Subject: Flying pterosaur for our web shop

Hello,

We sell toys online and want a radio-controlled foam quadcopter in the shape of a pterosaur. It is for beginners aged eight and up, who fly in living rooms and still gardens, in the dry, at 5 to 35 °C. We plan on 100,000 a year.

It must read as a pterosaur from across a room, with its head, crest, wings and feet. It ships fully assembled, so it has to fit a space of 380 x 240 x 70 mm. Take-off mass should be 50 g. We want a 3.7 V battery, 11 W in flight and 0.13 hours (about 8 minutes) per charge, and it must still hover at the end of that. With the sticks released it should hold its height. Control should reach 60 m.

It has to work with two things we already stock: our 2.4 GHz transmitter, and a USB charging lead with a BT2.0 plug (two 1 mm pins, 3 mm apart). Buyers should be able to change the battery and the propellers without tools.

Most of our returns come from things that arrive broken or break on the first day. It should survive a 1 m fall onto a hard floor with nothing broken. It must not switch itself on when it lands or lies against a flat surface in its box. A jammed rotor or a shorted battery must not overheat anything. A finger from the side should not reach the blade tips, and the toy has to pass EN 71-1.

How it is built, and by whom, we leave to you. Please tell us openly where a target can't be met.

Kind regards,
Product manager, online toys

---

**What four small motors can lift**

At 50 g each rotor carries 12.5 g, and a beginner's machine needs a good deal more than that in hand. The motor that suits this mass is the coreless brushed 0718: a 7 x 18 mm can with a 1 mm shaft, 52,000 rpm free at 3.7 V, 2.7 mN m at stall and 0.7 mN m rated. It drives the propeller directly; gears would add parts that break.

The propeller's diameter is the first real choice. For blades of one shape, torque goes with thrust times diameter. I estimate that a 46 mm propeller lifts 15.7 g at 28,000 rpm for 0.7 mN m, which is exactly the rating. A 55 mm one would need 0.7 x 55/46 = 0.84 mN m for the same lift, so it loses. At 3.0 V the motor turns 52,000 x 3.0/3.7 - 52,000 x 0.7/2.7 = 28,700 rpm under that torque, so the speed is there too.

Four such rotors give about 21.5 g each on a full cell. Like propellers stand on each diagonal, so their torques cancel and yaw comes from speeding up one pair.

**A flying reptile round four rotors**

The rotors stand on a rectangle of 122 x 66 mm. I could put all four inside a deep wing. That takes roughly another 62 mm of chord over 200 mm of span; less two openings, at a 3.2 mm skin and 150 g/l, it is about 4 g of foam, and the outline turns into a kite. Instead the front pair runs in 50 mm openings in the wings and the rear pair in separate rings behind them. Two ring guards weigh about 3.3 g together and leave the wing its shape.

The body is expanded polypropylene (EPP) beads, fused by steam. Polystyrene foam would mould as well, but it cracks in a fall where EPP springs back. I lay it out in a dense grade of 150 g/l, which makes mass the main problem, so wings, arms and trunk are cored from below to a 3.2 mm skin. Ribs of about 3 mm stay round the openings and over the front arms. The slim leading edge is only about 27 mm high, and the blade tips run at about 28 mm. A foam rim before each opening therefore rises to 31 mm, 3.5 mm thick at its top, and slopes back into the wing. The mould parts at the widest line, 22 mm above the floor round the wings, and the walls of the openings and the coring lean 2°.

The crest reaches back over the trunk, so it can't leave a mould that opens up and down. The head is therefore its own moulding, parted on its middle plane and glued on a tenon of the neck.

**What holds the motors**

Motors glued straight into the foam would save a part, but a 3.2 mm skin can't keep four shafts parallel after a fall. I use one injection-moulded PA6 frame: a 44 x 27 mm tray with four arms and four motor pods. At this volume a steel mould is the obvious course, and to spare it slides every hollow opens downward. The arms are therefore inverted channels, 5.4 mm wide and 6 mm deep with 0.75 mm walls, and the motor leads lie inside them.

Each can is pushed up into a seat of 6.88 mm until it meets a lip. Rotor thrust, 0.21 N at most, presses it against that lip. A soft TPE foot plugs the pod from below.

As a landing case I take 1 N on each foot, about seven times the weight in all. Over the 45 mm from rotor axis to tray that is 45 N mm at an arm's root. I estimate 6 to 10 MPa there, still to be tested. The tray's wall runs unbroken round the board, apart from small notches for the leads, and the arms widen where they meet it.

The guards are polypropylene (PP), which flexes in a knock. Each has a collar that pushes over a rear pod and two hooks that snap under the arm. The ring stands 2.2 mm clear of the blade tips and reaches from 25 to 31 mm above the floor. If it began at 27 mm it would be no lower than the blades, and a finger could slip in beneath it. The propellers are PP too, pressed on the shafts through a six-sided bore that is 0.94 mm across flats, which should let them pull off by hand.

**Power, and where its weight goes**

A hover takes about 3.7 A, so 0.13 h needs 0.48 Ah. I choose a 0.5 Ah pouch cell of 30 x 20 x 8.5 mm and 10.5 g. The long head pulls the balance forward, so the cell lies crosswise with its middle 18 mm behind the rotors' centre. That leaves the centre of mass about 3.5 mm ahead. With the cell at the centre it would move another 10.5 x 18/57 = 3.3 mm forward, and the front rotors, at about 17 g each, would have less than a tenth in hand at half charge.

The cell sits in a welded PP case with a protection board and a BT2.0 socket. It slides into the belly cover from behind, and finger and thumb squeeze two arms to free it. A hatch with a screw would need a tool.

The flight board hangs in the tray on three silicone grommets, which keep motor vibration off the inertial sensor. A barometer holds the height, inside a wall of open-cell foam that keeps rotor wash off it. The motor leads are soldered, because a stalled motor draws 4.2 A and plugs small enough for this board don't bear that. The battery plug is snapped into the cover; its two soft leads have a loop of slack, so the cover can be opened.

The power button stands 0.7 mm out of its dish, yet its face is 5.3 mm above the floor while the battery bay beside it is at 3.3 mm. A flat surface meets the bay first.

**Building and mending it**

Motors go into the frame first, then feet, barometer pad and board. The leads are soldered and every motor is run, so a reversed one is found before it ships. The belly cover follows with button and plug, on four screws. Then the foam is glued on from above, the guards snapped on, the propellers pressed on and the battery slid in. All seven screws are alike and reached from below, so the board comes out with the foam left on, once its leads are unsoldered.

**Against the brief**

The model that follows still has the dense foam, and a front rim and rear rings that are too soft to hold off a finger. Both must change as said below, and the toy can't be released until the rim and rings have.

- Reads as a pterosaur from across a room: to be tested with buyers.
- Space: met. 344 mm span, 213 mm from beak to guards, about 60 mm over the crest, within 380 x 240 x 70 mm.
- Mass 50 g: missed. Foam 15.1, frame, cover, guards and feet 12.6, motors 11.5, propellers 0.9, battery 13.9, electronics and screws 3.1: about 57 g. Foam of 40 g/l would save 15.1 x 110/150 = 11 g. Whether it fills a 3.2 mm skin and survives the post needs samples. The foam must come down to 70 g/l at least, which saves 15.1 x 80/150 = 8 g and leaves 49.1 g before the guards are stiffened; that grade needs the same samples, and the balance, which moves aft with a lighter head, has to be worked out again.
- 3.7 V: met, by a single cell rated at 3.7 V. 11 W: missed; 3.7 A x 3.7 V = 13.7 W in a hover. The lighter foam brings this to about 13.7 x (49.1/57.2)^1.5 = 10.9 W, which leaves room for only 0.3 g of stiffening; more than that calls for foam below 70 g/l. It is only 1% under the target, on estimated currents, so it must be measured with the stiffened rim and rings on.
- 0.13 h: to be tested. It uses 96% of the cell, with no reserve for climbing. The lighter foam would cut this to 0.13 x 10.9/3.7 = 0.38 Ah, or 77%, before any stiffening.
- Hover to the end: to be tested. The front rotors limit it: 21.5/15.8 = 1.36 times the need on a full cell, 18.5/15.8 = 1.17 at half charge. The end isn't worked out yet: a front motor needs 3.0 V in a hover, and the cell's discharge curve, less the losses on the way, must show that much with 4% of the charge left. If it doesn't, the craft must get lighter still or the cell larger. Little is left for wind or flips, and full throttle, at over 0.9 mN m, passes the motors' rating, so it is for bursts only. A front motor is at that rating even in a hover, and the lighter foam must bring it down.
- Height hold and 60 m of control: to be tested. The aerial is a quarter wave at 2.4 GHz.
- Transmitter: pairing to be tested. Charging lead: the BT2.0 pair fits by type; its outline is to be checked against the supplier's drawing.
- Battery and propellers without tools: to be tested. Neither needs a tool by its layout, but the squeeze on the latches and the pull on the hubs are unmeasured.
- 1 m fall: to be tested. The belly clears the floor by only 3.3 mm, 2.6 at the bay's sill. I estimate that the bare frame uses this up in a flat drop of about 45 mm, after which the cover takes the blow. By then each foot bears about 2 x 0.56 N x 45/2.6/4 = 4.8 N, nearly five times my landing case, so an arm's root sees some 30 to 50 MPa. About 95% of a 1 m fall is left for the cover. Arm roots, cover and battery case have to be worked out for this, and strengthened or cushioned where they fail, before samples are dropped.
- No switching on against a flat surface: met, by 2 mm with the belly level and about 0.3 mm with the nose down; the button must then still travel 0.65 mm to switch. A pointed object can still press the button.
- Jam and short: to be tested. The controller cuts a jammed rotor within 0.2 s, and the battery trips at about 12 A. A warm protection board may trip near 7.6 A, close to a sudden full throttle, so the control program ramps the power. It takes at least 0.3 s from a hover to full throttle, which by my estimate adds only 0.4 A to the 6.1 A drawn there.
- Finger from the side: missed, in front and at the rear. Rim and rings cover the height of the blade tips, but they are too soft. A rear ring gives by roughly 0.7 mm per newton between its struts, so a push of some 3 N reaches the blades, and a child pushes harder than that. How far the foam rim gives isn't known. Rim and rings must be stiff enough to keep a pushing finger off the tips, the rim even in the lighter and softer foam; their sections have to be worked out and tested, and will cost some of the mass that the foam saves.
- EN 71-1: to be tested, with that front rim and the rear rings as the main doubts.
- Dry use at 5 to 35 °C: to be tested. Nothing is sealed, and the battery bay is vented.
- 100,000 a year: to be tested in a pilot run. The plastic parts, the foam body and the head all come from moulds.

design.py (build123d, millimetres) builds the pieces and their assembly, and ends with product, the parts list, where each made piece names the folder of its shop programs. Its other words: bodies: what moves as one, the first standing still; joins: how the copies of a body hold; joints: a tree, each at 0 in the pose drawn; after: joints that move first; holds_by: the pair that keeps a setting, or hand, or load; flexible: thin and springy; stops: copies that meet at the end of a range; followers: pushed along until they touch; cables: drawn only; order: each copy with the way it comes from, and how far; show: about six seconds of the product at work; comes_out: pulls right out; limbs: a latch, tab or flap that bends as part of its piece; yearly: how many are made in a year; spec: the ratings, loads, sizes and flows of such a product; drives: what moves each axis; balances: it walks, flies, swims or balances. Part 1 of 2:

FILE: design.py
"""Pterosaur quadcopter: an EPP foam body on a moulded frame with four direct-drive rotors."""
import functools
import math

from build123d import *


# ---- Rotors. x runs along the span to the left wing tip, y toward the tail
ROTOR_X, ROTOR_Y = 61, 33
ARM_LENGTH = math.hypot(ROTOR_X, ROTOR_Y)
CORNERS = [(1, -1), (-1, -1), (-1, 1), (1, 1)]  # front left, front right, rear right, rear left
BLADE_HEADING = 45

# ---- Motor: coreless 0718, can 7 x 18, shaft 1
MOTOR_D, MOTOR_L, MOTOR_Z = 7, 18, 5.5
MOTOR_TOP = MOTOR_Z + MOTOR_L
LEAD_COLOURS = {"A": ("red", "blue"), "B": ("white", "black")}  # plus and minus of the clockwise and the anticlockwise motor
SHAFT_D, SHAFT_OUT = 1, 5.2
CAN_WALL, MAGNET_D, AIR_GAP, END_CAP = 0.3, 5, 0.15, 2.5

# ---- Propeller. A row is (radius, width seen from above, thickness)
HUB_D, HUB_H, HUB_Z = 4, 5, 25
HUB_FLATS = 0.94  # a six-sided bore, whose flats the shaft crushes
PROP_PITCH, ROOT_ANGLE, BLADE_Z, CAMBER = 25, 28, 2.6, 0.36
BLADE_ROWS = [(1, 2.6, 1.3), (3, 3.8, 1.1), (6, 5.6, 0.9), (10, 7, 0.85), (14, 7.4, 0.8), (18, 6.8, 0.8), (23, 5.4, 0.8)]
BLADE_TIP = 2.5

# ---- Frame
WALL, DRAFT, SEAT_DRAFT, SHUT_DRAFT, LEAD_IN = 0.75, 1, 0.6, 3, 0.3
FRAME_Z, FRAME_TOP = 15, 21
ROOF = FRAME_TOP - WALL
ARM_W, ARM_DRAFT = 5.4, 2
POD_D, POD_Z, POD_TOP = 8.8, 1.5, 24.3
POD_RIB_D, POD_RIB_W, POD_RIB_ANGLES = 10.4, 0.8, range(60, 360, 60)
SEAT_D, SEAT_Z, LIP_D = 6.88, 20.6, 4.6  # a straight seat that grips the can, over a drafted bore, and the lip that stops it
DUCT_W, DUCT_REACH = 2.4, 5.6  # way for the motor's leads
PINCH_AT, PINCH_GAP, PINCH_H = (12, 23, 34), 1.3, 3.2  # ribs that pinch the leads, from the pod
TRAY_W, TRAY_L, TRAY_R, TRAY_WALL, TRAY_FLANGE = 44, 27, 3, 1.1, 2.3  # an unbroken ring round the board; the arms meet its corners
ARM_REACH = ARM_LENGTH - TRAY_W / 2
NOTCH_W, NOTCH_H, HAUNCH, HAUNCH_W = 1.6, 1, 8, 0.6  # where the leads enter the tray, and the webs that spread an arm's root
RAIL_X, RAIL_L, RAIL_H, RAMP_L, RAMP_H = 10, 8.5, 2.8, 3.5, 2  # they lead the battery in under the tray
BRIDGE_W, SPRUE_D, LUG_W, LUG_T = 4.4, 2.8, 5, 1.1
SCREW_D, SCREW_L, SCREW_PITCH, SCREW_HEAD_D, SCREW_HEAD_H, WASHER_D, WASHER_T = 1.4, 5, 0.5, 2.6, 1.1, 4, 0.3  # PWA 1.4 x 5
PILOT_D, CLEAR_D, BOSS_D, BOSS_H = 1.1, 1.8, 3, 4.6
EAR_X, EAR_D, EAR_T = TRAY_W / 2 + 2.2, 4.4, 1  # where the belly cover is screwed on
COVER_SCREWS = [(side * EAR_X, y) for y in (-3.6, 18.6) for side in (1, -1)]
COVER_PINS, PIN_D, PIN_H = [(side * (TRAY_W / 2 + 0.8), 0.6) for side in (1, -1)], 1.3, 1.8

# ---- Ring guard and foot
RING_D, RING_WALL, RING_Z, RING_H = 53, 1.3, 25, 6  # it reaches past the blades, above and below
COLLAR_D, COLLAR_TOP, COLLAR_GRIP = 10.4, 23.8, 0.09
STRUTS, STRUT_ANGLE, STRUT_W, STRUT_H, STRUT_KNEE, STRUT_END = 3, 45, 2.1, 3.4, 11, 1.4  # the angle counts from the arm; the struts sweep wide of the blade tips
CLIP_REACH, CLIP_H, CLIP_PLAY, HOOK_L, HOOK_H, HOOK_BARB = 7.8, 3, 0.1, 2.2, 1.5, 0.6  # two hooks that snap under the arm
FOOT_D, FOOT_GRIP, FOOT_BORE, FOOT_SOLE, FOOT_TOP = 8.4, 0.3, 5.6, 0.9, 5.3

# ---- Belly cover and button
COVER_Z, NOSE_Z, COVER_REAR, STEP_Y = 3.3, 6, 23.5, -2.6  # the floor steps up ahead of the battery
COVER_FLOOR, NOSE_FLOOR, RIB = COVER_Z + WALL, NOSE_Z + WALL, 0.85
JAMB_L, SILL_L, SILL_H = 1.1, 4, 0.7  # ribs at the mouth of the bay, behind which the battery latches, and the bead that stiffens its lower edge
KERB_H, BAY_PLAY, POCKET_L, POCKET_LIP = 1.6, 0.2, 5.5, 2  # kerbs, and two roofed corners that guide and stop the battery's nose
VENT_D, VENT_PITCH, VENT_GRID, VENT_Y = 4.2, 5.2, (5, 4), 9.8
BUTTON_D, BUTTON_FLANGE, BUTTON_STEM, BUTTON_PLAY = 3.4, 5, 2.2, 0.2
DISH_D, DISH_DEEP, BUTTON_PROUD, BUTTON_GAP, SLEEVE_TOP = 7.4, 1, 0.7, 0.4, 10.8  # the button stands out of a dish for the fingertip; the step of the bay keeps it off the ground

# ---- Battery module. Its cell lies crosswise and as far aft as the tail hides it, against the weight of the head
CASE_W, CASE_FRONT, CASE_REAR, CASE_Z, CASE_H, CASE_R = 32.2, -1, 29, 4.1, 10.7, 1.3
CASE_RIM, LIP_H = CASE_Z + CASE_H - WALL, 0.5
CELL_SIZE, CELL_Y = (30, 20, 8.5), CASE_FRONT + 18.95  # pouch cell 852030
CUSHION_SIZE = (22, 12, 1)  # squeezed to 0.7, which leaves the cell room to swell
LATCH_ROOT, LATCH_T, LATCH_H, LATCH_GAP, LATCH_FLARE, LATCH_SWING = 10.5, 1.6, 8, 1.25, 0.8, 4.6  # two arms that finger and thumb squeeze
BARB_H, BARB_L, BARB_PLAY, GRIP_L = 0.8, 3, 0.3, 2.5
JAMB_X = CASE_W / 2 + LATCH_GAP + LATCH_T + BAY_PLAY
PROTECTION_SIZE, PROTECTION_Y, PROTECTION_Z = (30.2, 7, 0.8), CASE_FRONT + 4.4, 8.4  # its board
PROTECTION_TOP = PROTECTION_Z + PROTECTION_SIZE[2]
CELL_PADS = [(side * 12.4, PROTECTION_Y + 0.6) for side in (-1, 1)]  # where the cell's plus and minus leads are soldered
LEDGE_W, LEDGE_X, LEDGE_Y, BREATHER_D, BREATHER_XS = 1, 14.4, CASE_FRONT + 2, 1.6, (0, 3, 6, 9)

# ---- Battery connector BT2.0: two 1 mm pins in a keyed shroud, which takes the nose of the socket
POWER_X, POWER_PITCH, POWER_PIN, POWER_HOLE = -4.3, 3, 1, 1.3
SOCKET_SIZE, NOSE_SIZE, NOSE_LEAD, NOSE_KEY = (6, 6, 3.5), (5.2, 4, 2.6), 0.5, 0.7
PLUG_SIZE, PLUG_GAP, PLUG_PLAY, CUP_D, CUP_L = (6.6, 7, 4), 0.3, 0.15, 1.5, 2.2
GROOVE_Y, GROOVE_W, GROOVE_DEEP = 5.7, 1.1, 0.6  # the cover keys into the plug's grooves
CATCH_Y, CATCH_W, CATCH_BARB = CASE_FRONT - 4.6, 2.2, 0.45  # and holds it down with two catches
POWER_Z, PLUG_Y, SOCKET_TAILS = PROTECTION_TOP + SOCKET_SIZE[2] / 2, CASE_FRONT - PLUG_GAP, CASE_FRONT + SOCKET_SIZE[1] - 0.8
POWER_WIRE_D, POWER_PADS = 1.2, [(7.4, -10), (10.4, -10)]  # 22 AWG; where the plug's leads are soldered to the flight board
LOOP_X, LEAD_PITCH = 15, 1.3  # their slack lies side by side in a loop in the cover's nose

# ---- Flight board. The switch hangs under it, and all leads come up from below
BOARD_W, BOARD_L, BOARD_R, BOARD_T, BOARD_Z = 40.6, 23.6, 2, 0.8, 17.4
BOARD_TOP = BOARD_Z + BOARD_T
BOARD_SCREWS = [(9, 8.8), (-9, 8.8), (0, -8.8)]
GROMMET_D, GROMMET_NECK, GROMMET_BORE, GROMMET_LIP, GROMMET_SET = 4.8, 3.6, 2.8, 0.6, 0.5  # the lips are squeezed to their set
SPIGOT_Z = BOARD_Z - GROMMET_SET  # the screws seat here, on solid plastic
BOSS_TOP = SPIGOT_Z + SCREW_L + 0.5
WIRE_D, WIRE_HOLE, MOTOR_PADS = 0.7, 0.8, {1: (16.8, 10), -1: (17.8, 7.9)}  # 28 AWG; where a motor's plus and minus are soldered, in each corner
SWITCH_AT, SWITCH_HOLE = (6.5, -6.6), 1.2
SWITCH_SIZE, SWITCH_H, SWITCH_LEGS, SWITCH_TRAVEL, STEM_SIZE = (6, 3.5, 3.5), 4.3, 6.5, 0.25, (3, 1.4, 1.8)  # 6 x 3.5 tact switch
AERIAL_AT, AERIAL_D, AERIAL_HOLE, AERIAL_R = (-4.2, -10.2), 0.5, 0.7, 1.5
AERIAL_RISE, AERIAL_RUN, TAIL = 8.8, 16, 0.7  # with its track, a quarter wave at 2.4 GHz; how far solder tails stand out
BAROMETER_AT, BAROMETER_SIZE = (0, 7.8), (2.5, 2, 0.95)  # BMP280
PAD_SIZE, PAD_R, PAD_HOLE = (6.4, 6.4, 3), 0.8, 3.4  # a wall of open-cell foam round it, which keeps draughts off
LIGHT_X, LIGHT_HOLE = 17.2, 0.9  # they glow through the wing roots
LAMP_D, LAMP_L, LAMP_FLANGE, LAMP_LEG, LAMP_PITCH = 3, 5.2, 3.8, 0.5, 2.54  # 3 mm LED

# ---- Foam. A row is (station, from, to, bottom, top, widest line, fullness above, fullness below)
SEAM, NECK_SEAM, SOLE = 22, 25.5, 13.5  # heights of the mould seam: round the wings, at the neck, round the feet
OPENING_D, FOAM_DRAFT, GLUE_GAP = 50, 2, 0.1
RIM_W, RIM_TOP, RIM_FALL = 4.2, 31.5, 5  # a rim before each opening, higher than the blade tips, and the angle at which it slopes back
SKIN, FOAM_RIB = 3.2, 3.1  # the foam weighs 150 g/l, so it is cored out from below
ROOT_RIMS, WING_RIMS, ARM_RIMS, TRUNK_RIMS = (1.8, 4), (2.9, 3.7), (3.5, 3.5), (3.7, 3.7)  # what the coring leaves at the edges, front and rear
ROOM_TOP = 23  # room for what stands on the board
WING_ROWS = [  # along the span
    (0, -50, 17, 17.3, 30, SEAM, 2.4, 3),
    (12, -50, 17.5, 17.3, 30, SEAM, 2.4, 3),
    (24, -49, 16, 17.3, 30.2, SEAM, 2.6, 3),
    (36, -52, 12, 17.3, 30.5, SEAM, 2.8, 3),
    (50, -60, 7, 17.3, 31, SEAM, 2.6, 3),
    (66, -61, 1, 17.3, 31.5, SEAM, 2.2, 3),
    (86, -60, -6, 17.7, 31.5, SEAM, 2, 3),
    (110, -57, -15, 18.8, 30.5, SEAM, 2, 2.6),
    (135, -50, -22, 19.5, 28.5, SEAM, 2, 2.3),
    (155, -41, -26.5, 20, 26, SEAM, 2, 2),
    (168, -33.5, -29.7, 20.7, 23.5, SEAM, 2, 2),
]
SPAR_ROWS = [  # the long wing finger that forms the leading edge, from the wrist to the tip
    (54, -63.5, -54, 18, 26.5), (70, -63, -54, 18, 26.7), (86, -62, -53, 18, 27), (110, -59, -50.5, 18.3, 26.7),
    (135, -52, -44, 18.8, 26), (155, -43, -36, 19.3, 25), (166, -36, -30.5, 19.7, 24.6), (172, -32.5, -28.5, 20.2, 24),
]
ARM_ROWS = [  # from the shoulder to the wrist
    (6, -50, -28, 18, 33), (20, -52, -31, 17.5, 32.5), (32, -54.5, -38, 17.5, 31.7), (41, -60, -46, 17.5, 30.5), (50, -65, -53, 17.5, 29), (60, -66, -57, 18, 27),
]
FINGER_ROWS = [(-2, -2.4, 2.4, 19.5, 27), (4, -2.7, 2.7, 18.5, 29), (9, -2.7, 2.7, 17.7, 27.8), (14, -2.3, 2.3, 17.5, 25)]
KNUCKLES = [(50, -62.3, -53), (53.2, -60, -49), (56.4, -57.3, -45)]  # x, y, heading
TRUNK_ROWS = [  # along y, from the tenon of the neck, which reaches 14 into the head, to the tail
    (-92, -6, 6, 20.9, 32, NECK_SEAM, 2.2, 2.2),
    (-76, -7.5, 7.5, 20.4, 33.2, NECK_SEAM, 2.2, 2.2),
    (-66, -9, 9, 19, 34.2, 24, 2.1, 2.1),
    (-56, -14, 14, 16.8, 36.5, SEAM, 1.8, 2),
    (-46, -21.5, 21.5, 15.3, 39, SEAM, 1.7, 2),
    (-32, -25, 25, 15, 39.5, SEAM, 1.6, 2),
    (-15, -23.5, 23.5, 15, 37.5, SEAM, 1.6, 2),
    (0, -18, 18, 15.5, 34, SEAM, 1.6, 2),
    (11, -10, 10, 16.5, 30.5, SEAM, 1.8, 2),
    (18, -5, 5, 18.8, 28, SEAM, 1.9, 2),
    (24, -2, 2, 20, 26.5, SEAM, 2, 2),
]
LEG_ROWS = [  # along y, from the hip to the sole
    (-4, 13, 27, 19, 27.5), (6, 14, 30, 18, 29.5), (14, 17, 30, 17.5, 29), (22, 20.5, 31.5, 16, 26),
    (31, 21.7, 33, 11.7, 21.8, 17.7), (39.5, 20.7, 36.3, 8.3, 18.5, SOLE), (45.5, 20.4, 37.4, 7.7, 17.5, SOLE), (51.5, 22, 35.5, 9, 16.5, SOLE),
]
HEEL_ROWS = [(22, 24.7, 30.2, 18.3, 25.5), (27, 24.2, 31.2, 16.6, 27.8, 19.9), (33, 24.7, 30.7, 15, 24.6, 17.2)]
TOE_ROWS = [(40.5, -2.3, 2.3, 11, 19.3, SOLE), (45.5, -3, 3, 10, 22.6, SOLE), (49.5, -3.1, 3.1, 9.5, 22.2, SOLE), (54.5, -2.7, 2.7, 10, 18.8, SOLE)]
TOE_X, TOE_PITCH, TOE_SETBACK = 28.8, 5.1, 1.2
WRINKLE_XS, WRINKLE_SWEEP, WRINKLE_W, WRINKLE_H = (89, 98, 107, 116, 125, 134, 143), 0.45, 4.4, 0.6
RIB_YS, RIB_SWEEP, RIB_W, RIB_H = (-37, -29, -21, -13, -5, 3), 0.25, 4.4, 0.7
FOLDS = [((3, -63), (12.5, -48)), ((3, -55), (15, -42))]  # on each side of the neck
ROOT_WRINKLES = [((25, -27), (33, -12)), ((25, -14), (40, -1)), ((31, -1), (39, 5.5)), ((39, -11), (50, 1))]  # between the flank and the opening
SPAR_FOLDS, ARM_FOLDS, FOLD_W, FOLD_H = range(70, 150, 9), (27, 33, 39, 45), 2.6, 0.5  # slanting across the wing finger and the forearm
THIGH_FOLD = ((19.5, 19), (29.5, 18))  # where the thigh ends
SCALE_YS, SCALE_L, SCALE_W, SCALE_H = range(-57, 16, 8), 7.4, 3.6, 1.2

# ---- Head. The skull's rows run along its own axis, from the beak tip to the crest tip
BEAK_TIP, HEAD_TILT = (0, -153.5, 22), 17
SKULL_ROWS = [
    (0, -2.2, 2.2, -2, 2.2, 0, 2, 2),
    (12, -3.7, 3.7, -5.5, 0.3, -3, 2, 2.4),
    (26, -5.5, 5.5, -9.5, -1.8, -6.5, 1.9, 2.6),
    (42, -7.5, 7.5, -14, -1.4, -10, 1.8, 2.6),
    (56, -9, 9, -17, -0.2, -11.5, 1.7, 2.6),
    (68, -9.6, 9.6, -19.5, 3.8, -11.5, 1.7, 2.4),
    (77, -9.2, 9.2, -18, 6.8, -9, 1.7, 2.2),
    (84, -7.4, 7.4, -11, 7, -3.5, 1.8, 2),
    (91, -5.4, 5.4, -4.5, 7, 0.5, 2, 2),
    (104, -4, 4, -2, 6.5, 2, 2, 2),
    (121, -2.5, 2.5, -2.3, 3, 0.3, 2, 2),
]
JAW_ROWS = [  # along y
    (-151, -1.7, 1.7, 19.4, 22, 20.6), (-140, -3.9, 3.9, 17.8, 22, 19.8, 2.2, 2.2), (-125, -6.1, 6.1, 17.2, 22.5, 19.7, 2.3, 2.3),
    (-108, -8.4, 8.4, 17.1, 24, 20.2, 2.3, 2.3), (-86, -10.4, 10.4, 17, 29.5, 22.7, 2.3, 2.3), (-76.5, -10.6, 10.6, 17.5, 32, 24, 2.3, 2.3),
]
EYE_AT, EYE_D, ORBIT_D, ORBIT_DEEP = (61.5, -5.8), 3.8, 7, 1.3  # along and across the skull's axis
NOSTRIL_AT, NOSTRIL_L, NOSTRIL_W, NOSTRIL_DEEP = (49.5, -7.3), 12, 4.6, 1
BROW_FROM, BROW_TO, BROW_W, BROW_H = (36, -4.2), (84, 1.5), 2.8, 0.8
CREST_RINGS, CREST_RING_L, CREST_RING_H = range(93, 114, 5), 3.6, 0.35
CROWN_RIBS, CROWN_REACH, CROWN_RIB_W, CROWN_RIB_H = range(60, 85, 4), 3.6, 2.2, 0.4  # across the crown, between the brows
HEAD_CORE_ROWS = [  # along y: the head is cored on from the socket of the neck
    (-130, -1.1, 1.1, 21.8, 24.4, 23), (-122, -2.4, 2.4, 21.6, 26.4, 23.5), (-110, -4.2, 4.2, 21.4, 30, 24.5), (-100, -5.1, 5.1, 21.3, 31.2, 25.2), (-90, -5.6, 5.6, 21.2, 31.7, NECK_SEAM),
]

ON_FLOOR = (Align.CENTER, Align.CENTER, Align.MIN)
ALONG_Y = Plane((0, 0, 0), x_dir=(0, 1, 0), z_dir=(0, 0, 1))


# ---- Sculpted shapes

def blend(rows, station):
    """The row at any station, on curves through the given rows that never overshoot them."""
    rates = [[(v - u) / (b[0] - a[0]) for u, v in zip(a, b)] for a, b in zip(rows, rows[1:])]
    slopes = [rates[0], *([2 * p * q / (p + q) if p * q > 0 else 0 for p, q in zip(a, b)] for a, b in zip(rates, rates[1:])), rates[-1]]
    k = max(i for i, r in enumerate(rows[:-1]) if i == 0 or r[0] <= station)
    h = rows[k + 1][0] - rows[k][0]
    t = (station - rows[k][0]) / h
    return [(1 + 2 * t) * (1 - t) ** 2 * a + t * (1 - t) ** 2 * h * p + t * t * (3 - 2 * t) * b + t * t * (t - 1) * h * q
            for a, b, p, q in zip(rows[k], rows[k + 1], slopes[k], slopes[k + 1])]


def filled(rows):
    """Rows with their defaults: widest at the seam, elliptic above and below."""
    return [(*row, *(SEAM, 2, 2)[len(row) - 5:]) for row in rows]


def bulge(across, fullness):
    """Height of a unit section at a place across it: fullness 2 is an ellipse, more is squarer."""
    return (1 - min(abs(across), 1) ** fullness) ** (1 / fullness)


def round_trip(points):
    """Places across a unit section, once round it, each with its side: 1 above the widest line, -1 below."""
    turns = [(k + 1) * math.tau / points for k in range(points)]
    return [(math.sin(t), -math.copysign(1, math.cos(t))) for t in turns]


def outline(points):
    """The face inside a smooth closed curve through the points."""
    n, ring = len(points), [Vector(p) for p in points] * 3
    way = lambda k: (ring[k + 1] - ring[k - 1]) * (2 / 3) - (ring[k + 2] - ring[k - 2]) / 12
    return Face(Wire([Edge.make_spline(ring[k:k + n // 2 + 1], [way(k), way(k + n // 2)], parameters=list(range(n // 2 + 1)), scale=False)
                      for k in (n, n + n // 2)]))


def stations(first, last, domes, count):
    """Where a loft's sections stand, closer toward domed ends, each with its share of the full size."""
    start, stop = first + domes[0] / 25, last - domes[1] / 25
    for k in range(count + 1):
        t = k / count
        s = start + (stop - start) * (0.85 * math.sin(math.pi * t / 2) ** 2 + 0.15 * t if any(domes) else t)
        inside = min([1, *(gap / depth for gap, depth in zip((s - first, last - s), domes) if depth)])
        yield s, bulge(1 - inside, 2)


def form(rows, at=Plane.XY, domes=(0, 0), count=12, points=12):
    """A smooth solid lofted through rows along the x of a plane; domes: how deep its two ends are rounded."""
    rows, sections = filled(rows), []
    for station, size in stations(rows[0][0], rows[-1][0], domes, count):
        x, y0, y1, z0, z1, mid, above, below = blend(rows, station)
        rise = lambda across, side: (z1 - mid) * bulge(across, above) if side > 0 else (z0 - mid) * bulge(across, below)
        sections.append(at * outline([(x, (y0 + y1 + size * a * (y1 - y0)) / 2, mid + size * rise(a, side)) for a, side in round_trip(points)]))
    return Solid.make_loft([s.outer_wire() for s in sections])


def vault(rows, at=Plane.XY, domes=(0, 0), count=10, fullness=2.3):
    """A hollow that opens downward, through rows of (station, from, to, top): an arched roof on drafted walls."""
    spring, foot, sections = SEAM - 1.5, SEAM / 2, []
    for station, size in stations(rows[0][0], rows[-1][0], domes, count):
        x, y0, y1, top = blend(rows, station)
        middle, half, flare = (y0 + y1) / 2, size * (y1 - y0) / 2, lean(spring - foot, FOAM_DRAFT)
        arch = [(x, middle + half * a, spring + size * (top - spring) * bulge(a, fullness)) for a in (math.cos(k * math.pi / 10) for k in range(11))]
        walls = Wire.make_polygon([arch[-1], (x, middle - half - flare, foot), (x, middle + half + flare, foot), arch[0]], close=False)
        sections.append(at * Wire([Edge.make_spline(arch, parameters=list(range(11))), *walls.edges()]))
    return Solid.make_loft(sections)


def within(rows, places, rims):
    """Rows of the vault under a form."""
    return [(x, y0 + rims[0], y1 - rims[1], z1 - SKIN) for x, y0, y1, _, z1, *_ in (blend(rows, place) for place in places)]


def top_of(rows, station, across):
    """Height of the upper skin of a form."""
    _, y0, y1, _, z1, mid, above, _ = blend(filled(rows), station)
    return mid + (z1 - mid) * bulge((2 * across - y0 - y1) / (y1 - y0), above)


def skull_side(along, up):
    """Half the skull's width at a place of its profile."""
    _, _, half, z0, z1, mid, above, below = blend(SKULL_ROWS, along)
    return half * (bulge((up - mid) / (z1 - mid), above) if up > mid else bulge((up - mid) / (z0 - mid), below))


def heading(x, y, angle):
    return Plane(Location((x, y, 0), (0, 0, angle)))


def ridge(skin, start, end, width, high, at=Plane.XY):
    """A rounded welt that rises out of a skin, given as its height over the plane, and sinks back into it."""
    length, rows = math.dist(start, end), []
    for k, share in enumerate((-0.8, 0.6, 1, 1, 1, 0.6, -0.8)):
        top = skin(*(a + (b - a) * k / 6 for a, b in zip(start, end))) + high * share
        rows.append((length * k / 6, -width / 2, width / 2, top - 0.7 * width, top, top - 0.35 * width))
    angle = math.degrees(math.atan2(end[1] - start[1], end[0] - start[0]))
    return form(rows, Plane(at.location * Location((*start, 0), (0, 0, angle))), count=6)


def lentil(length, width, high):
    """A rounded lump about the origin."""
    rows = [(x, -width / 2, width / 2, -high / 2, high / 2, 0) for x in (-length / 2, length / 2)]
    return form(rows, domes=(length / 2, length / 2), count=8, points=8)


def pair(*shapes):
    return [*shapes, *(shape.mirror(Plane.YZ) for shape in shapes)]


def along_y(rows):
    """Rows whose from and to are given in x."""
    return [(r[0], -r[2], -r[1], *r[3:]) for r in rows]


def lean(height, angle=DRAFT):
    return height * math.tan(math.radians(angle))


def two(at, pitch, along_x=True):
    """Two places a pitch apart about a point."""
    return [(at[0] + k * pitch / 2, at[1]) if along_x else (at[0], at[1] + k * pitch / 2) for k in (-1, 1)]


def pod_place(side, end):
    """A rotor's axis on the floor, with x pointing along its arm to the middle of the frame."""
    return Location((side * ROTOR_X, end * ROTOR_Y, 0), (0, 0, math.degrees(math.atan2(-end * ROTOR_Y, -side * ROTOR_X))))


# ---- Foam body and head

@functools.cache
def trunk():
    return form(TRUNK_ROWS, ALONG_Y, (0, 2.5), 30, 20)


def limbs():
    """The left arm, hand, wing finger, leg and foot."""
    return [form(ARM_ROWS, domes=(5, 4), count=16), form(SPAR_ROWS, domes=(3, 2.5), count=28),
            *(form(FINGER_ROWS, heading(*knuckle), (3, 2.5)) for knuckle in KNUCKLES),
            form(along_y(LEG_ROWS), ALONG_Y, (5, 5), 22), form(along_y(HEEL_ROWS), ALONG_Y, (3, 3), 10),
            *(form(TOE_ROWS, heading(TOE_X + k * TOE_PITCH, -abs(k) * TOE_SETBACK, 90), (3, 4)) for k in (-1, 0, 1))]


def wrinkles():
    """Wrinkles of the left wing, folds of its finger, forearm and thigh, ribs of the left flank and folds of the neck."""
    wing, back = lambda x, y: top_of(WING_ROWS, x, y), lambda x, y: top_of(TRUNK_ROWS, y, x)
    welts = [ridge(back, start, end, RIB_W, RIB_H) for start, end in FOLDS]
    welts += [ridge(wing, start, end, WRINKLE_W, WRINKLE_H) for start, end in ROOT_WRINKLES]
    welts.append(ridge(lambda x, y: top_of(LEG_ROWS, y, x), *THIGH_FOLD, FOLD_W, WRINKLE_H))
    for rows, places, run, shares in ((SPAR_ROWS, SPAR_FOLDS, 10, (0.1, 0.55)), (ARM_ROWS, ARM_FOLDS, -2, (0.1, 0.5))):
        across = lambda x, share: (x, blend(rows, x)[1] * (1 - share) + blend(rows, x)[2] * share)
        welts += [ridge(lambda *at: top_of(rows, *at), across(x, shares[0]), across(x + run, shares[1]), FOLD_W, FOLD_H) for x in places]
    for x in WRINKLE_XS:
        _, front, rear, *_ = blend(WING_ROWS, x)
        start, run = front + 0.24 * (rear - front), 0.55 * (rear - front)
        welts.append(ridge(wing, (x, start), (x + WRINKLE_SWEEP * run, start + run), WRINKLE_W, WRINKLE_H))
    for y in RIB_YS:
        reach = 0.6 * blend(TRUNK_ROWS, y)[2]
        welts.append(ridge(back, (SCALE_W / 2 + 0.5, y), (reach, y + RIB_SWEEP * reach), RIB_W, RIB_H))
    return welts


def spine():
    """The row of scales along the back."""
    back = lambda y: top_of(TRUNK_ROWS, y, 0)
    slope = lambda y: math.degrees(math.atan2(back(y + 1) - back(y - 1), 2))
    return [Pos(0, y, back(y) - SCALE_H / 2) * Rot(slope(y), 0, 90) * lentil(SCALE_L, SCALE_W, 3 * SCALE_H) for y in SCALE_YS]


def tray_outline(inset=0):
    with BuildSketch() as sketch:
        RectangleRounded(TRAY_W - 2 * inset, TRAY_L - 2 * inset, TRAY_R - inset)
    return sketch.sketch


def foam_rooms():
    """What the frame and the board take out of the foam's underside."""
    seat = lambda sketch, top=FRAME_TOP: drafted(sketch, top, top - SEAM / 2, -FOAM_DRAFT)
    with BuildSketch() as tray:
        RectangleRounded(TRAY_W + 2 * FOAM_RIB, TRAY_L + FOAM_RIB, TRAY_R)
    with BuildSketch() as bosses:
        with Locations(*COVER_SCREWS[2:]):
            Rectangle(5 * BOSS_D, BOSS_D + 1)
    with BuildSketch() as channel:
        Rectangle(ARM_REACH, ARM_W - 2 * lean(FRAME_TOP - FRAME_Z, ARM_DRAFT) + GLUE_GAP, align=(Align.MIN, Align.CENTER))
    with BuildSketch() as bridge:
        with Locations((0, TRAY_L / 2)):
            Rectangle(BRIDGE_W + 1, 2 * TRAY_FLANGE + 2, align=(Align.CENTER, Align.MAX))
    seats = [seat(tray.sketch), seat(bosses.sketch, FRAME_Z + BOSS_H + GLUE_GAP), seat(bridge.sketch, ROOM_TOP), seat(tray_outline(TRAY_FLANGE - 0.3), ROOM_TOP)]
    seats += [pod_place(*corner) * seat(sketch) for corner in CORNERS for sketch in (channel.sketch, haunch_outline())]
    with BuildPart() as rooms:
        add(seats)
    return rooms.part


def foam_ribs():
    """What stays of the cored foam: a sleeve round each opening, and a rib that runs from one to the other over the front arms and the tray."""
    up, high = dict(amount=1.5 * SEAM, taper=-FOAM_DRAFT), Plane.XY.offset(SEAM / 2 - 1)
    thick = FOAM_RIB - 2 * lean(FRAME_TOP - high.origin.Z, FOAM_DRAFT)
    sleeve = OPENING_D / 2 + FOAM_RIB - 0.3
    with BuildPart() as ribs:
        for side in (1, -1):
            with Locations(pod_place(side, -1) * Pos(0, 0, high.origin.Z)):
                Cone(sleeve, sleeve + lean(up["amount"], FOAM_DRAFT), up["amount"], align=ON_FLOOR)
            with BuildSketch(Plane(pod_place(side, -1)).offset(high.origin.Z)):
                Rectangle(ARM_REACH - 1, thick, align=(Align.MIN, Align.CENTER))
            extrude(**up)
        with BuildSketch(high):
            with Locations((0, TRAY_FLANGE - 0.5 - TRAY_L / 2 - FOAM_RIB / 2)):
                Rectangle(TRAY_W + 2 * FOAM_RIB, thick)
        extrude(**up)
    return ribs.part


def foam_hollows():
    """The coring of wings, arms and trunk."""
    with BuildPart() as hollows:
        add(pair(vault(within(WING_ROWS, (8, 14, 24, 36, 50, 66), ROOT_RIMS), count=10, fullness=2.4),
                 vault(within(WING_ROWS, (60, 66, 86, 110, 135, 155, 160), WING_RIMS), domes=(0, 10), count=18, fullness=2.1),
                 vault(within(ARM_ROWS, (9, 20, 32, 41, 46), ARM_RIMS), count=8, fullness=2)))
        add(vault(within(TRUNK_ROWS, (-68, -64, -56, -46, -32, -15, 0, 8), TRUNK_RIMS), ALONG_Y, (3, 0), 18, 1.65))
        add(foam_ribs(), mode=Mode.SUBTRACT)
    return hollows.part


def opening_rim():
    """The rim before an opening, about the rotor's axis: it keeps fingers off the blade tips and slopes back into the wing."""
    reach = OPENING_D / 2 + RIM_W
    far = reach + 1
    with BuildPart() as rim:
        with Locations((0, 0, SEAM)):
            Cone(reach, reach - lean(SEAM / 2, FOAM_DRAFT), SEAM / 2, align=ON_FLOOR)
        with BuildSketch(Plane.YZ):
            Polygon((-far, 0), (far, 0), (far, RIM_TOP - lean(2 * far, RIM_FALL)), (-far, RIM_TOP), align=None)
        extrude(amount=far, both=True, mode=Mode.INTERSECT)
    return rim.part


@functools.cache
def make_body():
    span = [(-row[0], *row[1:]) for row in WING_ROWS[:0:-1]] + WING_ROWS
    flare = lean(SEAM, FOAM_DRAFT)
    with BuildPart() as opening:
        with BuildSketch(Plane.XZ):
            Polygon((0, 0), (OPENING_D / 2 + flare, 0), (OPENING_D / 2, SEAM), (OPENING_D / 2 + flare, 2 * SEAM), (0, 2 * SEAM), align=None)
        revolve(axis=Axis.Z)
    with BuildPart() as body:
        add(form(span, count=56, points=24))
        add([trunk(), *pair(*limbs())])
        add([*pair(*wrinkles()), *spine()])
        add(pair(Pos(ROTOR_X, -ROTOR_Y, 0) * opening_rim()))
        with Locations(*(pod_place(side, -1) for side in (1, -1))):
            add(opening.part, mode=Mode.SUBTRACT)
        add(foam_hollows(), mode=Mode.SUBTRACT)
        add(foam_rooms(), mode=Mode.SUBTRACT)
    return body.part


@functools.cache
def head_outside():
    axis = Plane(Location(BEAK_TIP, (HEAD_TILT, 0, 0)) * Rot(0, 0, 90))
    cheek = Plane(axis.origin, x_dir=axis.x_dir, z_dir=(1, 0, 0))  # the profile, seen from the left
    sunk = lambda at, depth: cheek.location * Pos(*at, skull_side(*at) + depth)
    rings = []
    for along in CREST_RINGS:
        _, y0, y1, z0, z1, mid, *_ = blend(SKULL_ROWS, along)
        rows = [(along + k * CREST_RING_L / 2, y0 - grow, y1 + grow, z0 + 1, z1 + grow, mid) for k, grow in ((-1, -0.7), (0, CREST_RING_H), (1, -0.7))]
        rings.append(form(rows, axis, count=4))
    crown = [ridge(lambda *at: top_of(SKULL_ROWS, *at), (along, -CROWN_REACH), (along, CROWN_REACH), CROWN_RIB_W, CROWN_RIB_H, axis) for along in CROWN_RIBS]
    with BuildPart() as head:
        add(form(SKULL_ROWS, axis, (2.5, 3), 36, 20))
        add(form(JAW_ROWS, ALONG_Y, (2, 7), 26, 16))
        add(pair(sunk(EYE_AT, ORBIT_DEEP / 2) * lentil(ORBIT_D + 1, ORBIT_D, 3 * ORBIT_DEEP),
                 sunk(NOSTRIL_AT, NOSTRIL_DEEP / 2) * Rot(0, -6, 0) * lentil(NOSTRIL_L, NOSTRIL_W, 3 * NOSTRIL_DEEP)), mode=Mode.SUBTRACT)
        add([*pair(sunk(EYE_AT, -ORBIT_DEEP) * lentil(EYE_D + 0.5, EYE_D, EYE_D), ridge(skull_side, BROW_FROM, BROW_TO, BROW_W, BROW_H, cheek)), *rings])
        add(crown)
    return head.part


def head_core():
    return form(HEAD_CORE_ROWS, ALONG_Y, (3, 0), 16)


def make_head():
    with BuildPart() as head:
        add(head_outside())
        add(trunk(), mode=Mode.SUBTRACT)  # socket for the tenon of the neck
        add(head_core(), mode=Mode.SUBTRACT)
    return head.part


# ---- Frame

def pod_radius(z):
    """A pod narrows both ways from the underside of its arm."""
    return POD_D / 2 - lean(abs(z - FRAME_Z), SEAT_DRAFT)


def bore_radius(z):
    """Under its seat, a pod's bore widens toward the foot."""
    return SEAT_D / 2 + lean(SEAT_Z - z, SEAT_DRAFT)


def haunch_outline():
    """An arm's root from above, about the rotor's axis: it widens toward the tray."""
    half = [(ARM_REACH - HAUNCH, ARM_W / 2 - LEAD_IN), (ARM_REACH, ARM_W / 2 + HAUNCH_W)]
    with BuildSketch() as sketch:
        Polygon(*[(x, -y) for x, y in half], *half[::-1], align=None)
    return sketch.sketch


def arm(guarded):
    """An arm with its ribbed motor pod, solid, about the rotor's axis. A guard's collar stands on the ribs of a rear pod."""
    with BuildPart() as rib:
        for end in (POD_Z,) if guarded else (POD_Z, POD_TOP - LEAD_IN):
            with BuildSketch(Plane.XY.offset(FRAME_Z)):
                Rectangle(POD_RIB_D / 2, POD_RIB_W, align=(Align.MIN, Align.CENTER))
            extrude(amount=end - FRAME_Z, taper=SEAT_DRAFT)
    with BuildPart() as piece:
        with BuildSketch(Plane.XZ):
            Polygon((0, POD_Z), (pod_radius(POD_Z), POD_Z), (POD_D / 2, FRAME_Z), (pod_radius(POD_TOP - LEAD_IN), POD_TOP - LEAD_IN),
                    (pod_radius(POD_TOP) - LEAD_IN, POD_TOP), (0, POD_TOP), align=None)
        revolve(axis=Axis.Z)
        with Locations(*(Rot(0, 0, angle) for angle in POD_RIB_ANGLES)):
            add(rib.part)
        with BuildSketch(Plane.XY.offset(FRAME_Z)):
            Rectangle(ARM_REACH, ARM_W, align=(Align.MIN, Align.CENTER))
        extrude(amount=FRAME_TOP - FRAME_Z, taper=ARM_DRAFT)
        add(drafted(haunch_outline(), FRAME_Z, FRAME_TOP, ARM_DRAFT))
        with BuildSketch(Plane.XY.offset(FRAME_Z)):  # cheeks beside the leads
            Rectangle(DUCT_REACH, DUCT_W + 2 * WALL + 0.3, align=(Align.MIN, Align.CENTER))
        extrude(amount=POD_Z - FRAME_Z, taper=SEAT_DRAFT)
    return piece.part


def drafted(sketch, bottom, top, taper=DRAFT):
    """A sketch drawn up between two heights."""
    with BuildPart() as solid:
        with BuildSketch(Plane.XY.offset(bottom)):
            add(sketch)
        extrude(amount=top - bottom, taper=taper)
    return solid.part


def ramp_room():
    """What lies under the ramps of the two rails."""
    end = TRAY_L / 2 + RAIL_L
    with BuildPart() as room:
        with BuildSketch(Plane.YZ):
            Polygon((end - RAMP_L, FRAME_Z), (end + 1, FRAME_Z), (end, FRAME_Z + RAMP_H), align=None)
        extrude(amount=RAIL_X + 2, both=True)
    return room.part


@functools.cache
def frame_rooms():
    """The frame's hollows, which all open downward: motor seats, ducts, the channels of the arms and the tray."""
    with BuildPart() as room:
        with BuildSketch(Plane.XZ):
            Polygon((0, POD_Z), (bore_radius(POD_Z), POD_Z), (SEAT_D / 2, SEAT_Z), (SEAT_D / 2, MOTOR_TOP), (0, MOTOR_TOP), align=None)
        revolve(axis=Axis.Z)
        with BuildSketch(Plane.XY.offset(POD_Z)):
            Rectangle(DUCT_REACH + 2, DUCT_W, align=(Align.MIN, Align.CENTER))
        extrude(amount=ROOF - POD_Z, taper=SEAT_DRAFT)
        with BuildSketch(Plane.XY.offset(FRAME_Z)):
            with Locations((DUCT_REACH, 0)):
                Rectangle(ARM_REACH - DUCT_REACH, ARM_W - 2 * WALL, align=(Align.MIN, Align.CENTER))
        extrude(amount=ROOF - FRAME_Z, taper=ARM_DRAFT)
    with BuildPart() as rooms:
        with Locations(*(pod_place(*corner) for corner in CORNERS)):
            add(room.part)
        add(drafted(tray_outline(), FRAME_Z, ROOF, -DRAFT), mode=Mode.SUBTRACT)  # the tray's wall runs on across each channel
        add(drafted(tray_outline(TRAY_WALL), FRAME_Z, ROOF))
        for corner in CORNERS:
            with BuildSketch(Plane(pod_place(*corner)).offset(FRAME_Z)):
                with Locations((ARM_REACH - 2, 0)):
                    Rectangle(HAUNCH, NOTCH_W)
            extrude(amount=NOTCH_H, taper=SHUT_DRAFT)
        with BuildSketch(Plane.XY.offset(ROOF)):  # the span under the bridge
            Rectangle(BRIDGE_W + 1, TRAY_L - 2 * TRAY_FLANGE)
        extrude(amount=WALL)
        add(ramp_room())
    return rooms.part


def make_frame():
    with BuildSketch() as lugs:  # they carry the board's bosses
        for x, y in BOARD_SCREWS:
            with Locations((x, y + math.copysign(LUG_W / 2, y))):
                RectangleRounded(LUG_W, 2 * LUG_W, LUG_W / 2 - 0.3)
        add(tray_outline(TRAY_FLANGE - 0.1), mode=Mode.INTERSECT)
    with BuildSketch() as bosses:  # for the cover's screws, tied to a wall
        for x, y in COVER_SCREWS:
            with Locations((x, y)):
                Circle(BOSS_D / 2 + lean(BOSS_H))
            with Locations((x - math.copysign(1.5, x), y) if y < 0 else (x, y - 2)):
                Rectangle(*((3, BOSS_D) if y < 0 else (BOSS_D, 4)))
    with BuildPart() as frame:
        add(drafted(tray_outline(), FRAME_Z, FRAME_TOP))
        for side, end in CORNERS:
            with Locations(pod_place(side, end)):
                add(arm(guarded=end > 0))
        add(drafted(tray_outline(TRAY_FLANGE), ROOF, FRAME_TOP, 0), mode=Mode.SUBTRACT)  # window over the board
        add(drafted(bosses.sketch, FRAME_Z, FRAME_Z + BOSS_H))
        with Locations(*((x, y, FRAME_Z) for x, y in COVER_PINS)):
            Cylinder(BOSS_D / 2, PIN_H + 1, align=ON_FLOOR)
        with BuildSketch(Plane.XY.offset(FRAME_Z)):  # rails over the battery
            with Locations(*two((0, TRAY_L / 2 - WALL), 2 * RAIL_X)):
                Rectangle(TRAY_WALL, RAIL_L + WALL, align=(Align.CENTER, Align.MIN))
        extrude(amount=RAIL_H, taper=DRAFT)
        add(frame_rooms(), mode=Mode.SUBTRACT)
        add(drafted(lugs.sketch, ROOF, FRAME_TOP, 0))
        with BuildSketch(Plane.XY.offset(FRAME_TOP)):  # bridge from the front boss to the rear wall
            with Locations((0, TRAY_L / 2 - LEAD_IN)):
                RectangleRounded(BRIDGE_W, TRAY_L - TRAY_FLANGE - LEAD_IN, 1, align=(Align.CENTER, Align.MAX))
        extrude(amount=LUG_T)
        with Locations((0, 0, FRAME_TOP)):  # foot of the sprue
            Cone(SPRUE_D / 2 + lean(POD_TOP - FRAME_TOP), SPRUE_D / 2, POD_TOP - FRAME_TOP, align=ON_FLOOR)
        with Locations(*((x, y, 0) for x, y in BOARD_SCREWS)):  # bosses for the board, with spigots through its grommets
            with BuildPart(mode=Mode.PRIVATE) as boss:
                with BuildSketch(Plane.XZ):
                    seat = BOARD_TOP + GROMMET_SET
                    Polygon((0, SPIGOT_Z), (GROMMET_BORE / 2, SPIGOT_Z), (GROMMET_BORE / 2, seat), (WASHER_D / 2, seat), (WASHER_D / 2 + 0.05, ROOF + LEAD_IN),
                            (BOSS_D / 2 + 0.05, ROOF + LEAD_IN), (BOSS_D / 2, BOSS_TOP), (0, BOSS_TOP), align=None)
                revolve(axis=Axis.Z)
            add(boss.part)
        for corner in CORNERS:
            with BuildSketch(Plane(pod_place(*corner)).offset(ROOF)):  # ribs that pinch the leads
                with Locations(*(p for x in PINCH_AT for p in two((x, 0), PINCH_GAP + 2 * WALL, False))):
                    Rectangle(WALL, 2 * WALL)
            extrude(amount=-PINCH_H)
        with Locations(*(pod_place(*corner) * Pos(0, 0, MOTOR_TOP) for corner in CORNERS)):
            Cylinder(LIP_D / 2, POD_TOP - MOTOR_TOP, align=ON_FLOOR, mode=Mode.SUBTRACT)
        with Locations(*((x, y, FRAME_Z) for x, y in COVER_PINS)):
            Cylinder(PIN_D / 2 + 0.1, PIN_H + 0.1, align=ON_FLOOR, mode=Mode.SUBTRACT)
        with Locations(*((x, y, FRAME_Z) for x, y in COVER_SCREWS + BOARD_SCREWS)):
            Cylinder(PILOT_D / 2, BOSS_TOP - FRAME_Z, align=ON_FLOOR, mode=Mode.SUBTRACT)
    return frame.part


def strut_line(raised=0):
    """Underside of a guard's strut in radius and height, from the collar to the ring; raised gives its upper side."""
    start, knee = Vector(0, FRAME_Z + raised), Vector(STRUT_KNEE, FRAME_Z + raised)
    end = Vector(RING_D / 2 - (STRUT_END if raised else 0.1), RING_Z)
    return [Edge.make_line(start, knee), Edge.make_tangent_arc(knee, (1, 0), end)]


def collar_room():
    """The taper seat on the pod, and the slot that straddles the arm."""
    bore = lambda z: pod_radius(z) - COLLAR_GRIP / 2
    with BuildPart() as room:
        with BuildSketch(Plane.XZ):
            Polygon((0, FRAME_Z), (bore(FRAME_Z) + LEAD_IN / 2, FRAME_Z), (bore(FRAME_Z + LEAD_IN), FRAME_Z + LEAD_IN), (bore(COLLAR_TOP), COLLAR_TOP), (0, COLLAR_TOP), align=None)
        revolve(axis=Axis.Z)
        with BuildSketch(Plane.XY.offset(FRAME_Z)):
            Rectangle(CLIP_REACH - HOOK_L, ARM_W + 2 * CLIP_PLAY, align=(Align.MIN, Align.CENTER))
        extrude(amount=FRAME_TOP + 2 * CLIP_PLAY - FRAME_Z, taper=SEAT_DRAFT)
    return room.part


def make_ring_guard():
    """About the rotor's axis, with x along the arm."""
    with BuildPart() as strut:
        with BuildSketch(Plane.XZ):
            under, over = strut_line(), strut_line(STRUT_H)
            make_face([*under, *over, Edge.make_line(under[0] @ 0, over[0] @ 0), Edge.make_line(under[1] @ 1, over[1] @ 1)])
        extrude(amount=STRUT_W, both=True)
        with BuildSketch(Plane.YZ):
            with Locations((0, FRAME_Z)):
                Trapezoid(STRUT_W + 0.2, RING_Z + 1 - FRAME_Z, 90 - DRAFT, align=(Align.CENTER, Align.MIN))
        extrude(amount=RING_D, both=True, mode=Mode.INTERSECT)
    inner, catch = ARM_W / 2 + CLIP_PLAY, FRAME_Z - CLIP_PLAY
    with BuildPart() as clip:
        with BuildSketch(Plane.XY.offset(FRAME_Z)):
            with Locations((POD_D / 3, inner)):
                Rectangle(CLIP_REACH - POD_D / 3, RIB, align=(Align.MIN, Align.MIN))
        extrude(amount=CLIP_H, taper=SEAT_DRAFT)
        with BuildSketch(Plane.YZ.offset(CLIP_REACH)):
            tip = ARM_W / 2 - HOOK_BARB
            Polygon((inner, FRAME_Z), (inner, catch), (tip, catch), (tip, catch - LEAD_IN), (inner, FRAME_Z - HOOK_H), (inner + RIB, FRAME_Z - HOOK_H), (inner + RIB, FRAME_Z), align=None)
        extrude(amount=-HOOK_L)
        mirror(about=Plane.XZ)
    with BuildPart() as guard:
        with BuildSketch(Plane.XZ):  # ring and collar
            with Locations((RING_D / 2 - RING_WALL / 2, RING_Z)):
                Trapezoid(RING_WALL, RING_H, 90 - DRAFT, align=(Align.CENTER, Align.MIN))
            Polygon((0, FRAME_Z), (COLLAR_D / 2, FRAME_Z), (COLLAR_D / 2 - lean(COLLAR_TOP - FRAME_Z, SEAT_DRAFT), COLLAR_TOP - LEAD_IN),
                    (COLLAR_D / 2 - LEAD_IN, COLLAR_TOP), (0, COLLAR_TOP), align=None)
        revolve(axis=Axis.Z)
        with PolarLocations(0, STRUTS, STRUT_ANGLE):
            add(strut.part)
        add(clip.part)
        add(collar_room(), mode=Mode.SUBTRACT)
    return guard.part


def make_foot():
    """A soft plug that is pushed into a pod under its motor, keyed in the slot of the leads."""
    key, key_top, grip = DUCT_W - 0.2, POD_Z + WALL, bore_radius(POD_Z) + FOOT_GRIP / 2
    with BuildPart() as foot:
        Cylinder(FOOT_D / 2, POD_Z, align=ON_FLOOR)
        fillet(foot.edges().sort_by(Axis.Z)[0], 1)
        with BuildSketch(Plane.XZ):
            Polygon((0, POD_Z), (grip, POD_Z), (grip - lean(FOOT_TOP, SEAT_DRAFT), FOOT_TOP - 0.7), (grip - LEAD_IN, FOOT_TOP), (0, FOOT_TOP), align=None)
        revolve(axis=Axis.Z)
        with Locations((0, 0, key_top)):
            Box(FOOT_D, key, MOTOR_Z, align=(Align.MIN, Align.CENTER, Align.MIN), mode=Mode.SUBTRACT)
        with Locations((0, 0, POD_Z)):
            Box(DUCT_REACH - 1, key, WALL, align=(Align.MIN, Align.CENTER, Align.MIN))
        with Locations((0, 0, FOOT_SOLE)):
            Cylinder(FOOT_BORE / 2, MOTOR_Z, align=ON_FLOOR, mode=Mode.SUBTRACT)
    return foot.part


# ---- Rotors

def blade_slope(radius):
    """Rise of a blade's chord: a helix of constant pitch, flattened at the root."""
    return min(PROP_PITCH / (math.tau * radius), math.tan(math.radians(ROOT_ANGLE)))


def make_propeller_b():
    """Two blades on a hub, turning anticlockwise seen from above."""
    sections = []
    for radius, size in stations(BLADE_ROWS[0][0], BLADE_ROWS[-1][0], (0, BLADE_TIP), 16):
        _, width, thick = blend(BLADE_ROWS, radius)
        half = size * width / 2
        sections.append(outline([(radius, a * half, BLADE_Z + blade_slope(radius) * a * half + CAMBER * size * (1 - a * a) + side * thick / 2 * bulge(a, 3))
                                 for a, side in round_trip(16)]))
    with BuildPart() as prop:
        Cylinder(HUB_D / 2, HUB_H, align=ON_FLOOR)
        fillet(prop.edges().sort_by(Axis.Z)[-1], 1)
        with PolarLocations(0, 2):
            add(Solid.make_loft([s.outer_wire() for s in sections]))
        with BuildSketch():  # the shaft bottoms in its bore
            RegularPolygon(HUB_FLATS / 2, 6, major_radius=False)
        extrude(amount=MOTOR_TOP + SHAFT_OUT - HUB_Z, mode=Mode.SUBTRACT)
        Cone(SHAFT_D / 2 + LEAD_IN, SHAFT_D / 2 - LEAD_IN, 2 * LEAD_IN, align=ON_FLOOR, mode=Mode.SUBTRACT)
    return prop.part


def make_propeller_a():
    with BuildPart() as prop:
        add(make_propeller_b())
        mirror(about=Plane.XZ, mode=Mode.REPLACE)
    return prop.part


def make_motor():
    """Can, end cap, bushes and the fixed magnet inside the winding."""
    bush, can = SHAFT_D / 2 + 0.02, MOTOR_D / 2 - CAN_WALL
    with BuildPart() as motor:
        Cylinder(MOTOR_D / 2, MOTOR_L, align=ON_FLOOR)
        chamfer(motor.edges().sort_by(Axis.Z)[-1], 0.3)
        with BuildSketch(Plane.XZ):
            Polygon((0, END_CAP / 2), (bush, END_CAP / 2), (bush, END_CAP), (can, END_CAP), (can, MOTOR_L - 1), (MAGNET_D / 2, MOTOR_L - 1),
                    (MAGNET_D / 2, END_CAP + 2), (bush, END_CAP + 2), (bush, MOTOR_L), (0, MOTOR_L), align=None)
        revolve(axis=Axis.Z, mode=Mode.SUBTRACT)
    return motor.part


def make_motor_rotor():
    """Shaft, commutator disc and the self-supporting winding."""
    inner, outer, disc = MAGNET_D / 2 + AIR_GAP, MOTOR_D / 2 - CAN_WALL - AIR_GAP, END_CAP + 0.5
    with BuildPart() as rotor:
        with BuildSketch(Plane.XZ):
            Polygon((0, END_CAP / 2 + 0.05), (SHAFT_D / 2, END_CAP / 2 + 0.05), (SHAFT_D / 2, disc), (outer, disc), (outer, MOTOR_L - 1.5), (inner, MOTOR_L - 1.5),
                    (inner, disc + 1), (SHAFT_D / 2, disc + 1), (SHAFT_D / 2, MOTOR_L + SHAFT_OUT), (0, MOTOR_L + SHAFT_OUT), align=None)
        revolve(axis=Axis.Z)
    return rotor.part


# ---- Flight board and what is soldered to it

def hand_of(side, end):
    """Like motors and propellers stand on each diagonal."""
    return "A" if side * end < 0 else "B"


def motor_pad(side, end, pole):
    return side * MOTOR_PADS[pole][0], end * MOTOR_PADS[pole][1]


def make_flight_board():
    holes = [(BOARD_SCREWS, GROMMET_NECK), (POWER_PADS, POWER_HOLE), (two(SWITCH_AT, SWITCH_LEGS), SWITCH_HOLE), ([AERIAL_AT], AERIAL_HOLE),
             ([motor_pad(*corner, pole) for corner in CORNERS for pole in MOTOR_PADS], WIRE_HOLE),
             ([p for side in (1, -1) for p in two((side * LIGHT_X, 0), LAMP_PITCH)], LIGHT_HOLE)]
    with BuildPart() as board:
        with BuildSketch():
            RectangleRounded(BOARD_W, BOARD_L, BOARD_R)
            for places, d in holes:
                with Locations(*places):
                    Circle(d / 2, mode=Mode.SUBTRACT)
        extrude(amount=BOARD_T)
    return board.part


def socket_nose(play=0):
    """The keyed nose of the battery's socket, which points forward from the origin."""
    with BuildPart() as nose:
        with BuildSketch(Plane.XZ) as section:
            Rectangle(NOSE_SIZE[0] + 2 * play, NOSE_SIZE[2] + 2 * play)
            chamfer(section.vertices().group_by(Axis.Y)[-1], NOSE_KEY)
        extrude(amount=NOSE_SIZE[1])
    return nose.part

def make_battery_plug():
    """Its origin lies in the middle of its mouth, which faces aft."""
    width, length, height = PLUG_SIZE
    with BuildPart() as plug:
        Box(*PLUG_SIZE, align=(Align.CENTER, Align.MAX, Align.CENTER))
        add(socket_nose(0.05), mode=Mode.SUBTRACT)
        with BuildSketch(Plane.XZ):  # lead-in of the shroud
            Rectangle(NOSE_SIZE[0] + 2 * NOSE_LEAD, NOSE_SIZE[2] + 2 * NOSE_LEAD)
        extrude(amount=2 * NOSE_LEAD, taper=35, mode=Mode.SUBTRACT)
        with Locations(*two((0, -GROOVE_Y), width)):
            Box(2 * GROOVE_DEEP, GROOVE_W, height, mode=Mode.SUBTRACT)
        for y, d, long in ((NOSE_SIZE[1], POWER_PIN, 2 * NOSE_LEAD - NOSE_SIZE[1]), (length, CUP_D, CUP_L)):  # pins and solder cups
            with BuildSketch(Plane.XZ.offset(y)):
                with Locations(*two((0, 0), POWER_PITCH)):
                    Circle(d / 2)
            extrude(amount=long)
    return plug.part


def make_switch():
    """Hangs under the flight board."""
    with BuildPart() as switch:
        Box(*SWITCH_SIZE, align=(Align.CENTER, Align.CENTER, Align.MAX))
        with BuildSketch(Plane.XY.offset(-2)):
            with Locations(*two((0, 0), SWITCH_LEGS - 0.2)):
                Rectangle(0.5, 0.7)
        extrude(amount=2 + BOARD_T + TAIL)
        with BuildSketch(Plane.XY.offset(-SWITCH_SIZE[2])):
            Rectangle(STEM_SIZE[0] + 0.1, STEM_SIZE[1] + 0.1)
        extrude(amount=STEM_SIZE[2] + SWITCH_SIZE[2] - SWITCH_H + SWITCH_TRAVEL, mode=Mode.SUBTRACT)
    return switch.part


def make_switch_stem():
    with BuildPart() as stem:
        with Locations((0, 0, -SWITCH_H)):
            Box(*STEM_SIZE, align=ON_FLOOR)
    return stem.part


def make_aerial():
    with BuildPart() as aerial:
        with BuildLine(Plane.YZ) as path:
            FilletPolyline((0, -BOARD_T - TAIL), (0, AERIAL_RISE), (AERIAL_RUN, AERIAL_RISE), radius=AERIAL_R)
        with BuildSketch(Plane.XY.offset(-BOARD_T - TAIL)):
            Circle(AERIAL_D / 2)
        sweep(path=path.line)
    return aerial.part


def make_barometer():
    with BuildPart() as barometer:
        Box(*BAROMETER_SIZE, align=ON_FLOOR)
    return barometer.part


def foam_pad(size, hole=0):
    with BuildPart() as pad:
        with BuildSketch():
            RectangleRounded(*size[:2], PAD_R)
            if hole:
                Circle(hole / 2, mode=Mode.SUBTRACT)
        extrude(amount=size[2])
    return pad.part


def make_barometer_pad():
    return foam_pad(PAD_SIZE, PAD_HOLE)


def make_grommet():
    with BuildPart() as grommet:
        with Locations((0, 0, -GROMMET_LIP), (0, 0, BOARD_T)):
            Cylinder(GROMMET_D / 2, GROMMET_LIP, align=ON_FLOOR)
        Cylinder(GROMMET_NECK / 2, BOARD_T, align=ON_FLOOR)
        Hole(GROMMET_BORE / 2)
    return grommet.part


def make_screw():
    """Thread-forming, with a washer as part of its head."""
    with BuildPart() as screw:
        with BuildSketch(Plane.XZ):
            Polygon((0, -SCREW_L), (0.3, -SCREW_L), (SCREW_D / 2, SCREW_D / 2 - SCREW_L), (SCREW_D / 2, 0), (WASHER_D / 2, 0), (WASHER_D / 2, WASHER_T), (SCREW_HEAD_D / 2, WASHER_T),
                    (SCREW_HEAD_D / 2, 0.7 * SCREW_HEAD_H), (SCREW_HEAD_D / 2 - 0.4, SCREW_HEAD_H), (0, SCREW_HEAD_H), align=None)
        revolve(axis=Axis.Z)
        with BuildSketch(Plane.XY.offset(SCREW_HEAD_H)):  # cross recess
            Rectangle(SCREW_D, SCREW_D / 4)
            Rectangle(SCREW_D / 4, SCREW_D)
        extrude(amount=-SCREW_HEAD_H / 2, mode=Mode.SUBTRACT)
    return screw.part


def make_light():
    """A 3 mm LED that stands on the board. Its origin lies between its solder tails."""
    with BuildPart() as lamp:
        Cylinder(LAMP_D / 2, LAMP_L, align=ON_FLOOR)
        fillet(lamp.edges().sort_by(Axis.Z)[-1], LAMP_D / 2 - 0.1)
        Cylinder(LAMP_FLANGE / 2, 1, align=ON_FLOOR)
        with Locations(*two((0, 0), LAMP_PITCH)):
            Box(LAMP_LEG, LAMP_LEG, BOARD_T + TAIL, align=(Align.CENTER, Align.CENTER, Align.MAX))
    return lamp.part


# ---- Belly cover and button

def trough(inset, radius):
    """The tray's outline, drawn down to the floors of the nose and the bay, and running out past the cover's open end."""
    with BuildPart() as solid:
        for front, floor in ((-TRAY_L / 2, NOSE_Z), (STEP_Y, COVER_Z)):
            with BuildPart() as part:
                with BuildSketch(Plane.XY.offset(FRAME_Z)):
                    with Locations((0, front + inset)):
                        RectangleRounded(TRAY_W - 2 * inset, COVER_REAR - front + 2 * TRAY_R, TRAY_R - inset, align=(Align.CENTER, Align.MIN))
                extrude(amount=floor + inset - FRAME_Z, taper=DRAFT)
                fillet(part.edges().group_by(Axis.Z)[0], radius)
    return solid.part


def cover_bay():
    return trough(WALL, 0.4)


def cover_mouth():
    """All that lies behind the open end, which leans so that the mould can shut on it."""
    with BuildPart() as mouth:
        with Locations(Location((0, COVER_REAR, FRAME_Z), (SHUT_DRAFT, 0, 0))):
            Box(3 * TRAY_W, TRAY_W, TRAY_W, align=(Align.CENTER, Align.MIN, Align.CENTER))
    return mouth.part


def window(x0, x1, y0, y1, bottom, top, drafts):
    """The room under a hook or lip, down through the floor. Its sizes hold at the top, and each side has its own draft."""
    grow = [lean(top - bottom, draft) for draft in drafts]
    with BuildPart() as room:
        for z, (a, b, c, d) in ((top, (0, 0, 0, 0)), (bottom, grow)):
            with BuildSketch(Plane.XY.offset(z)):
                Polygon((x0 - a, y0 - c), (x1 + b, y0 - c), (x1 + b, y1 + d), (x0 - a, y1 + d), align=None)
        loft(ruled=True)
    return room.part
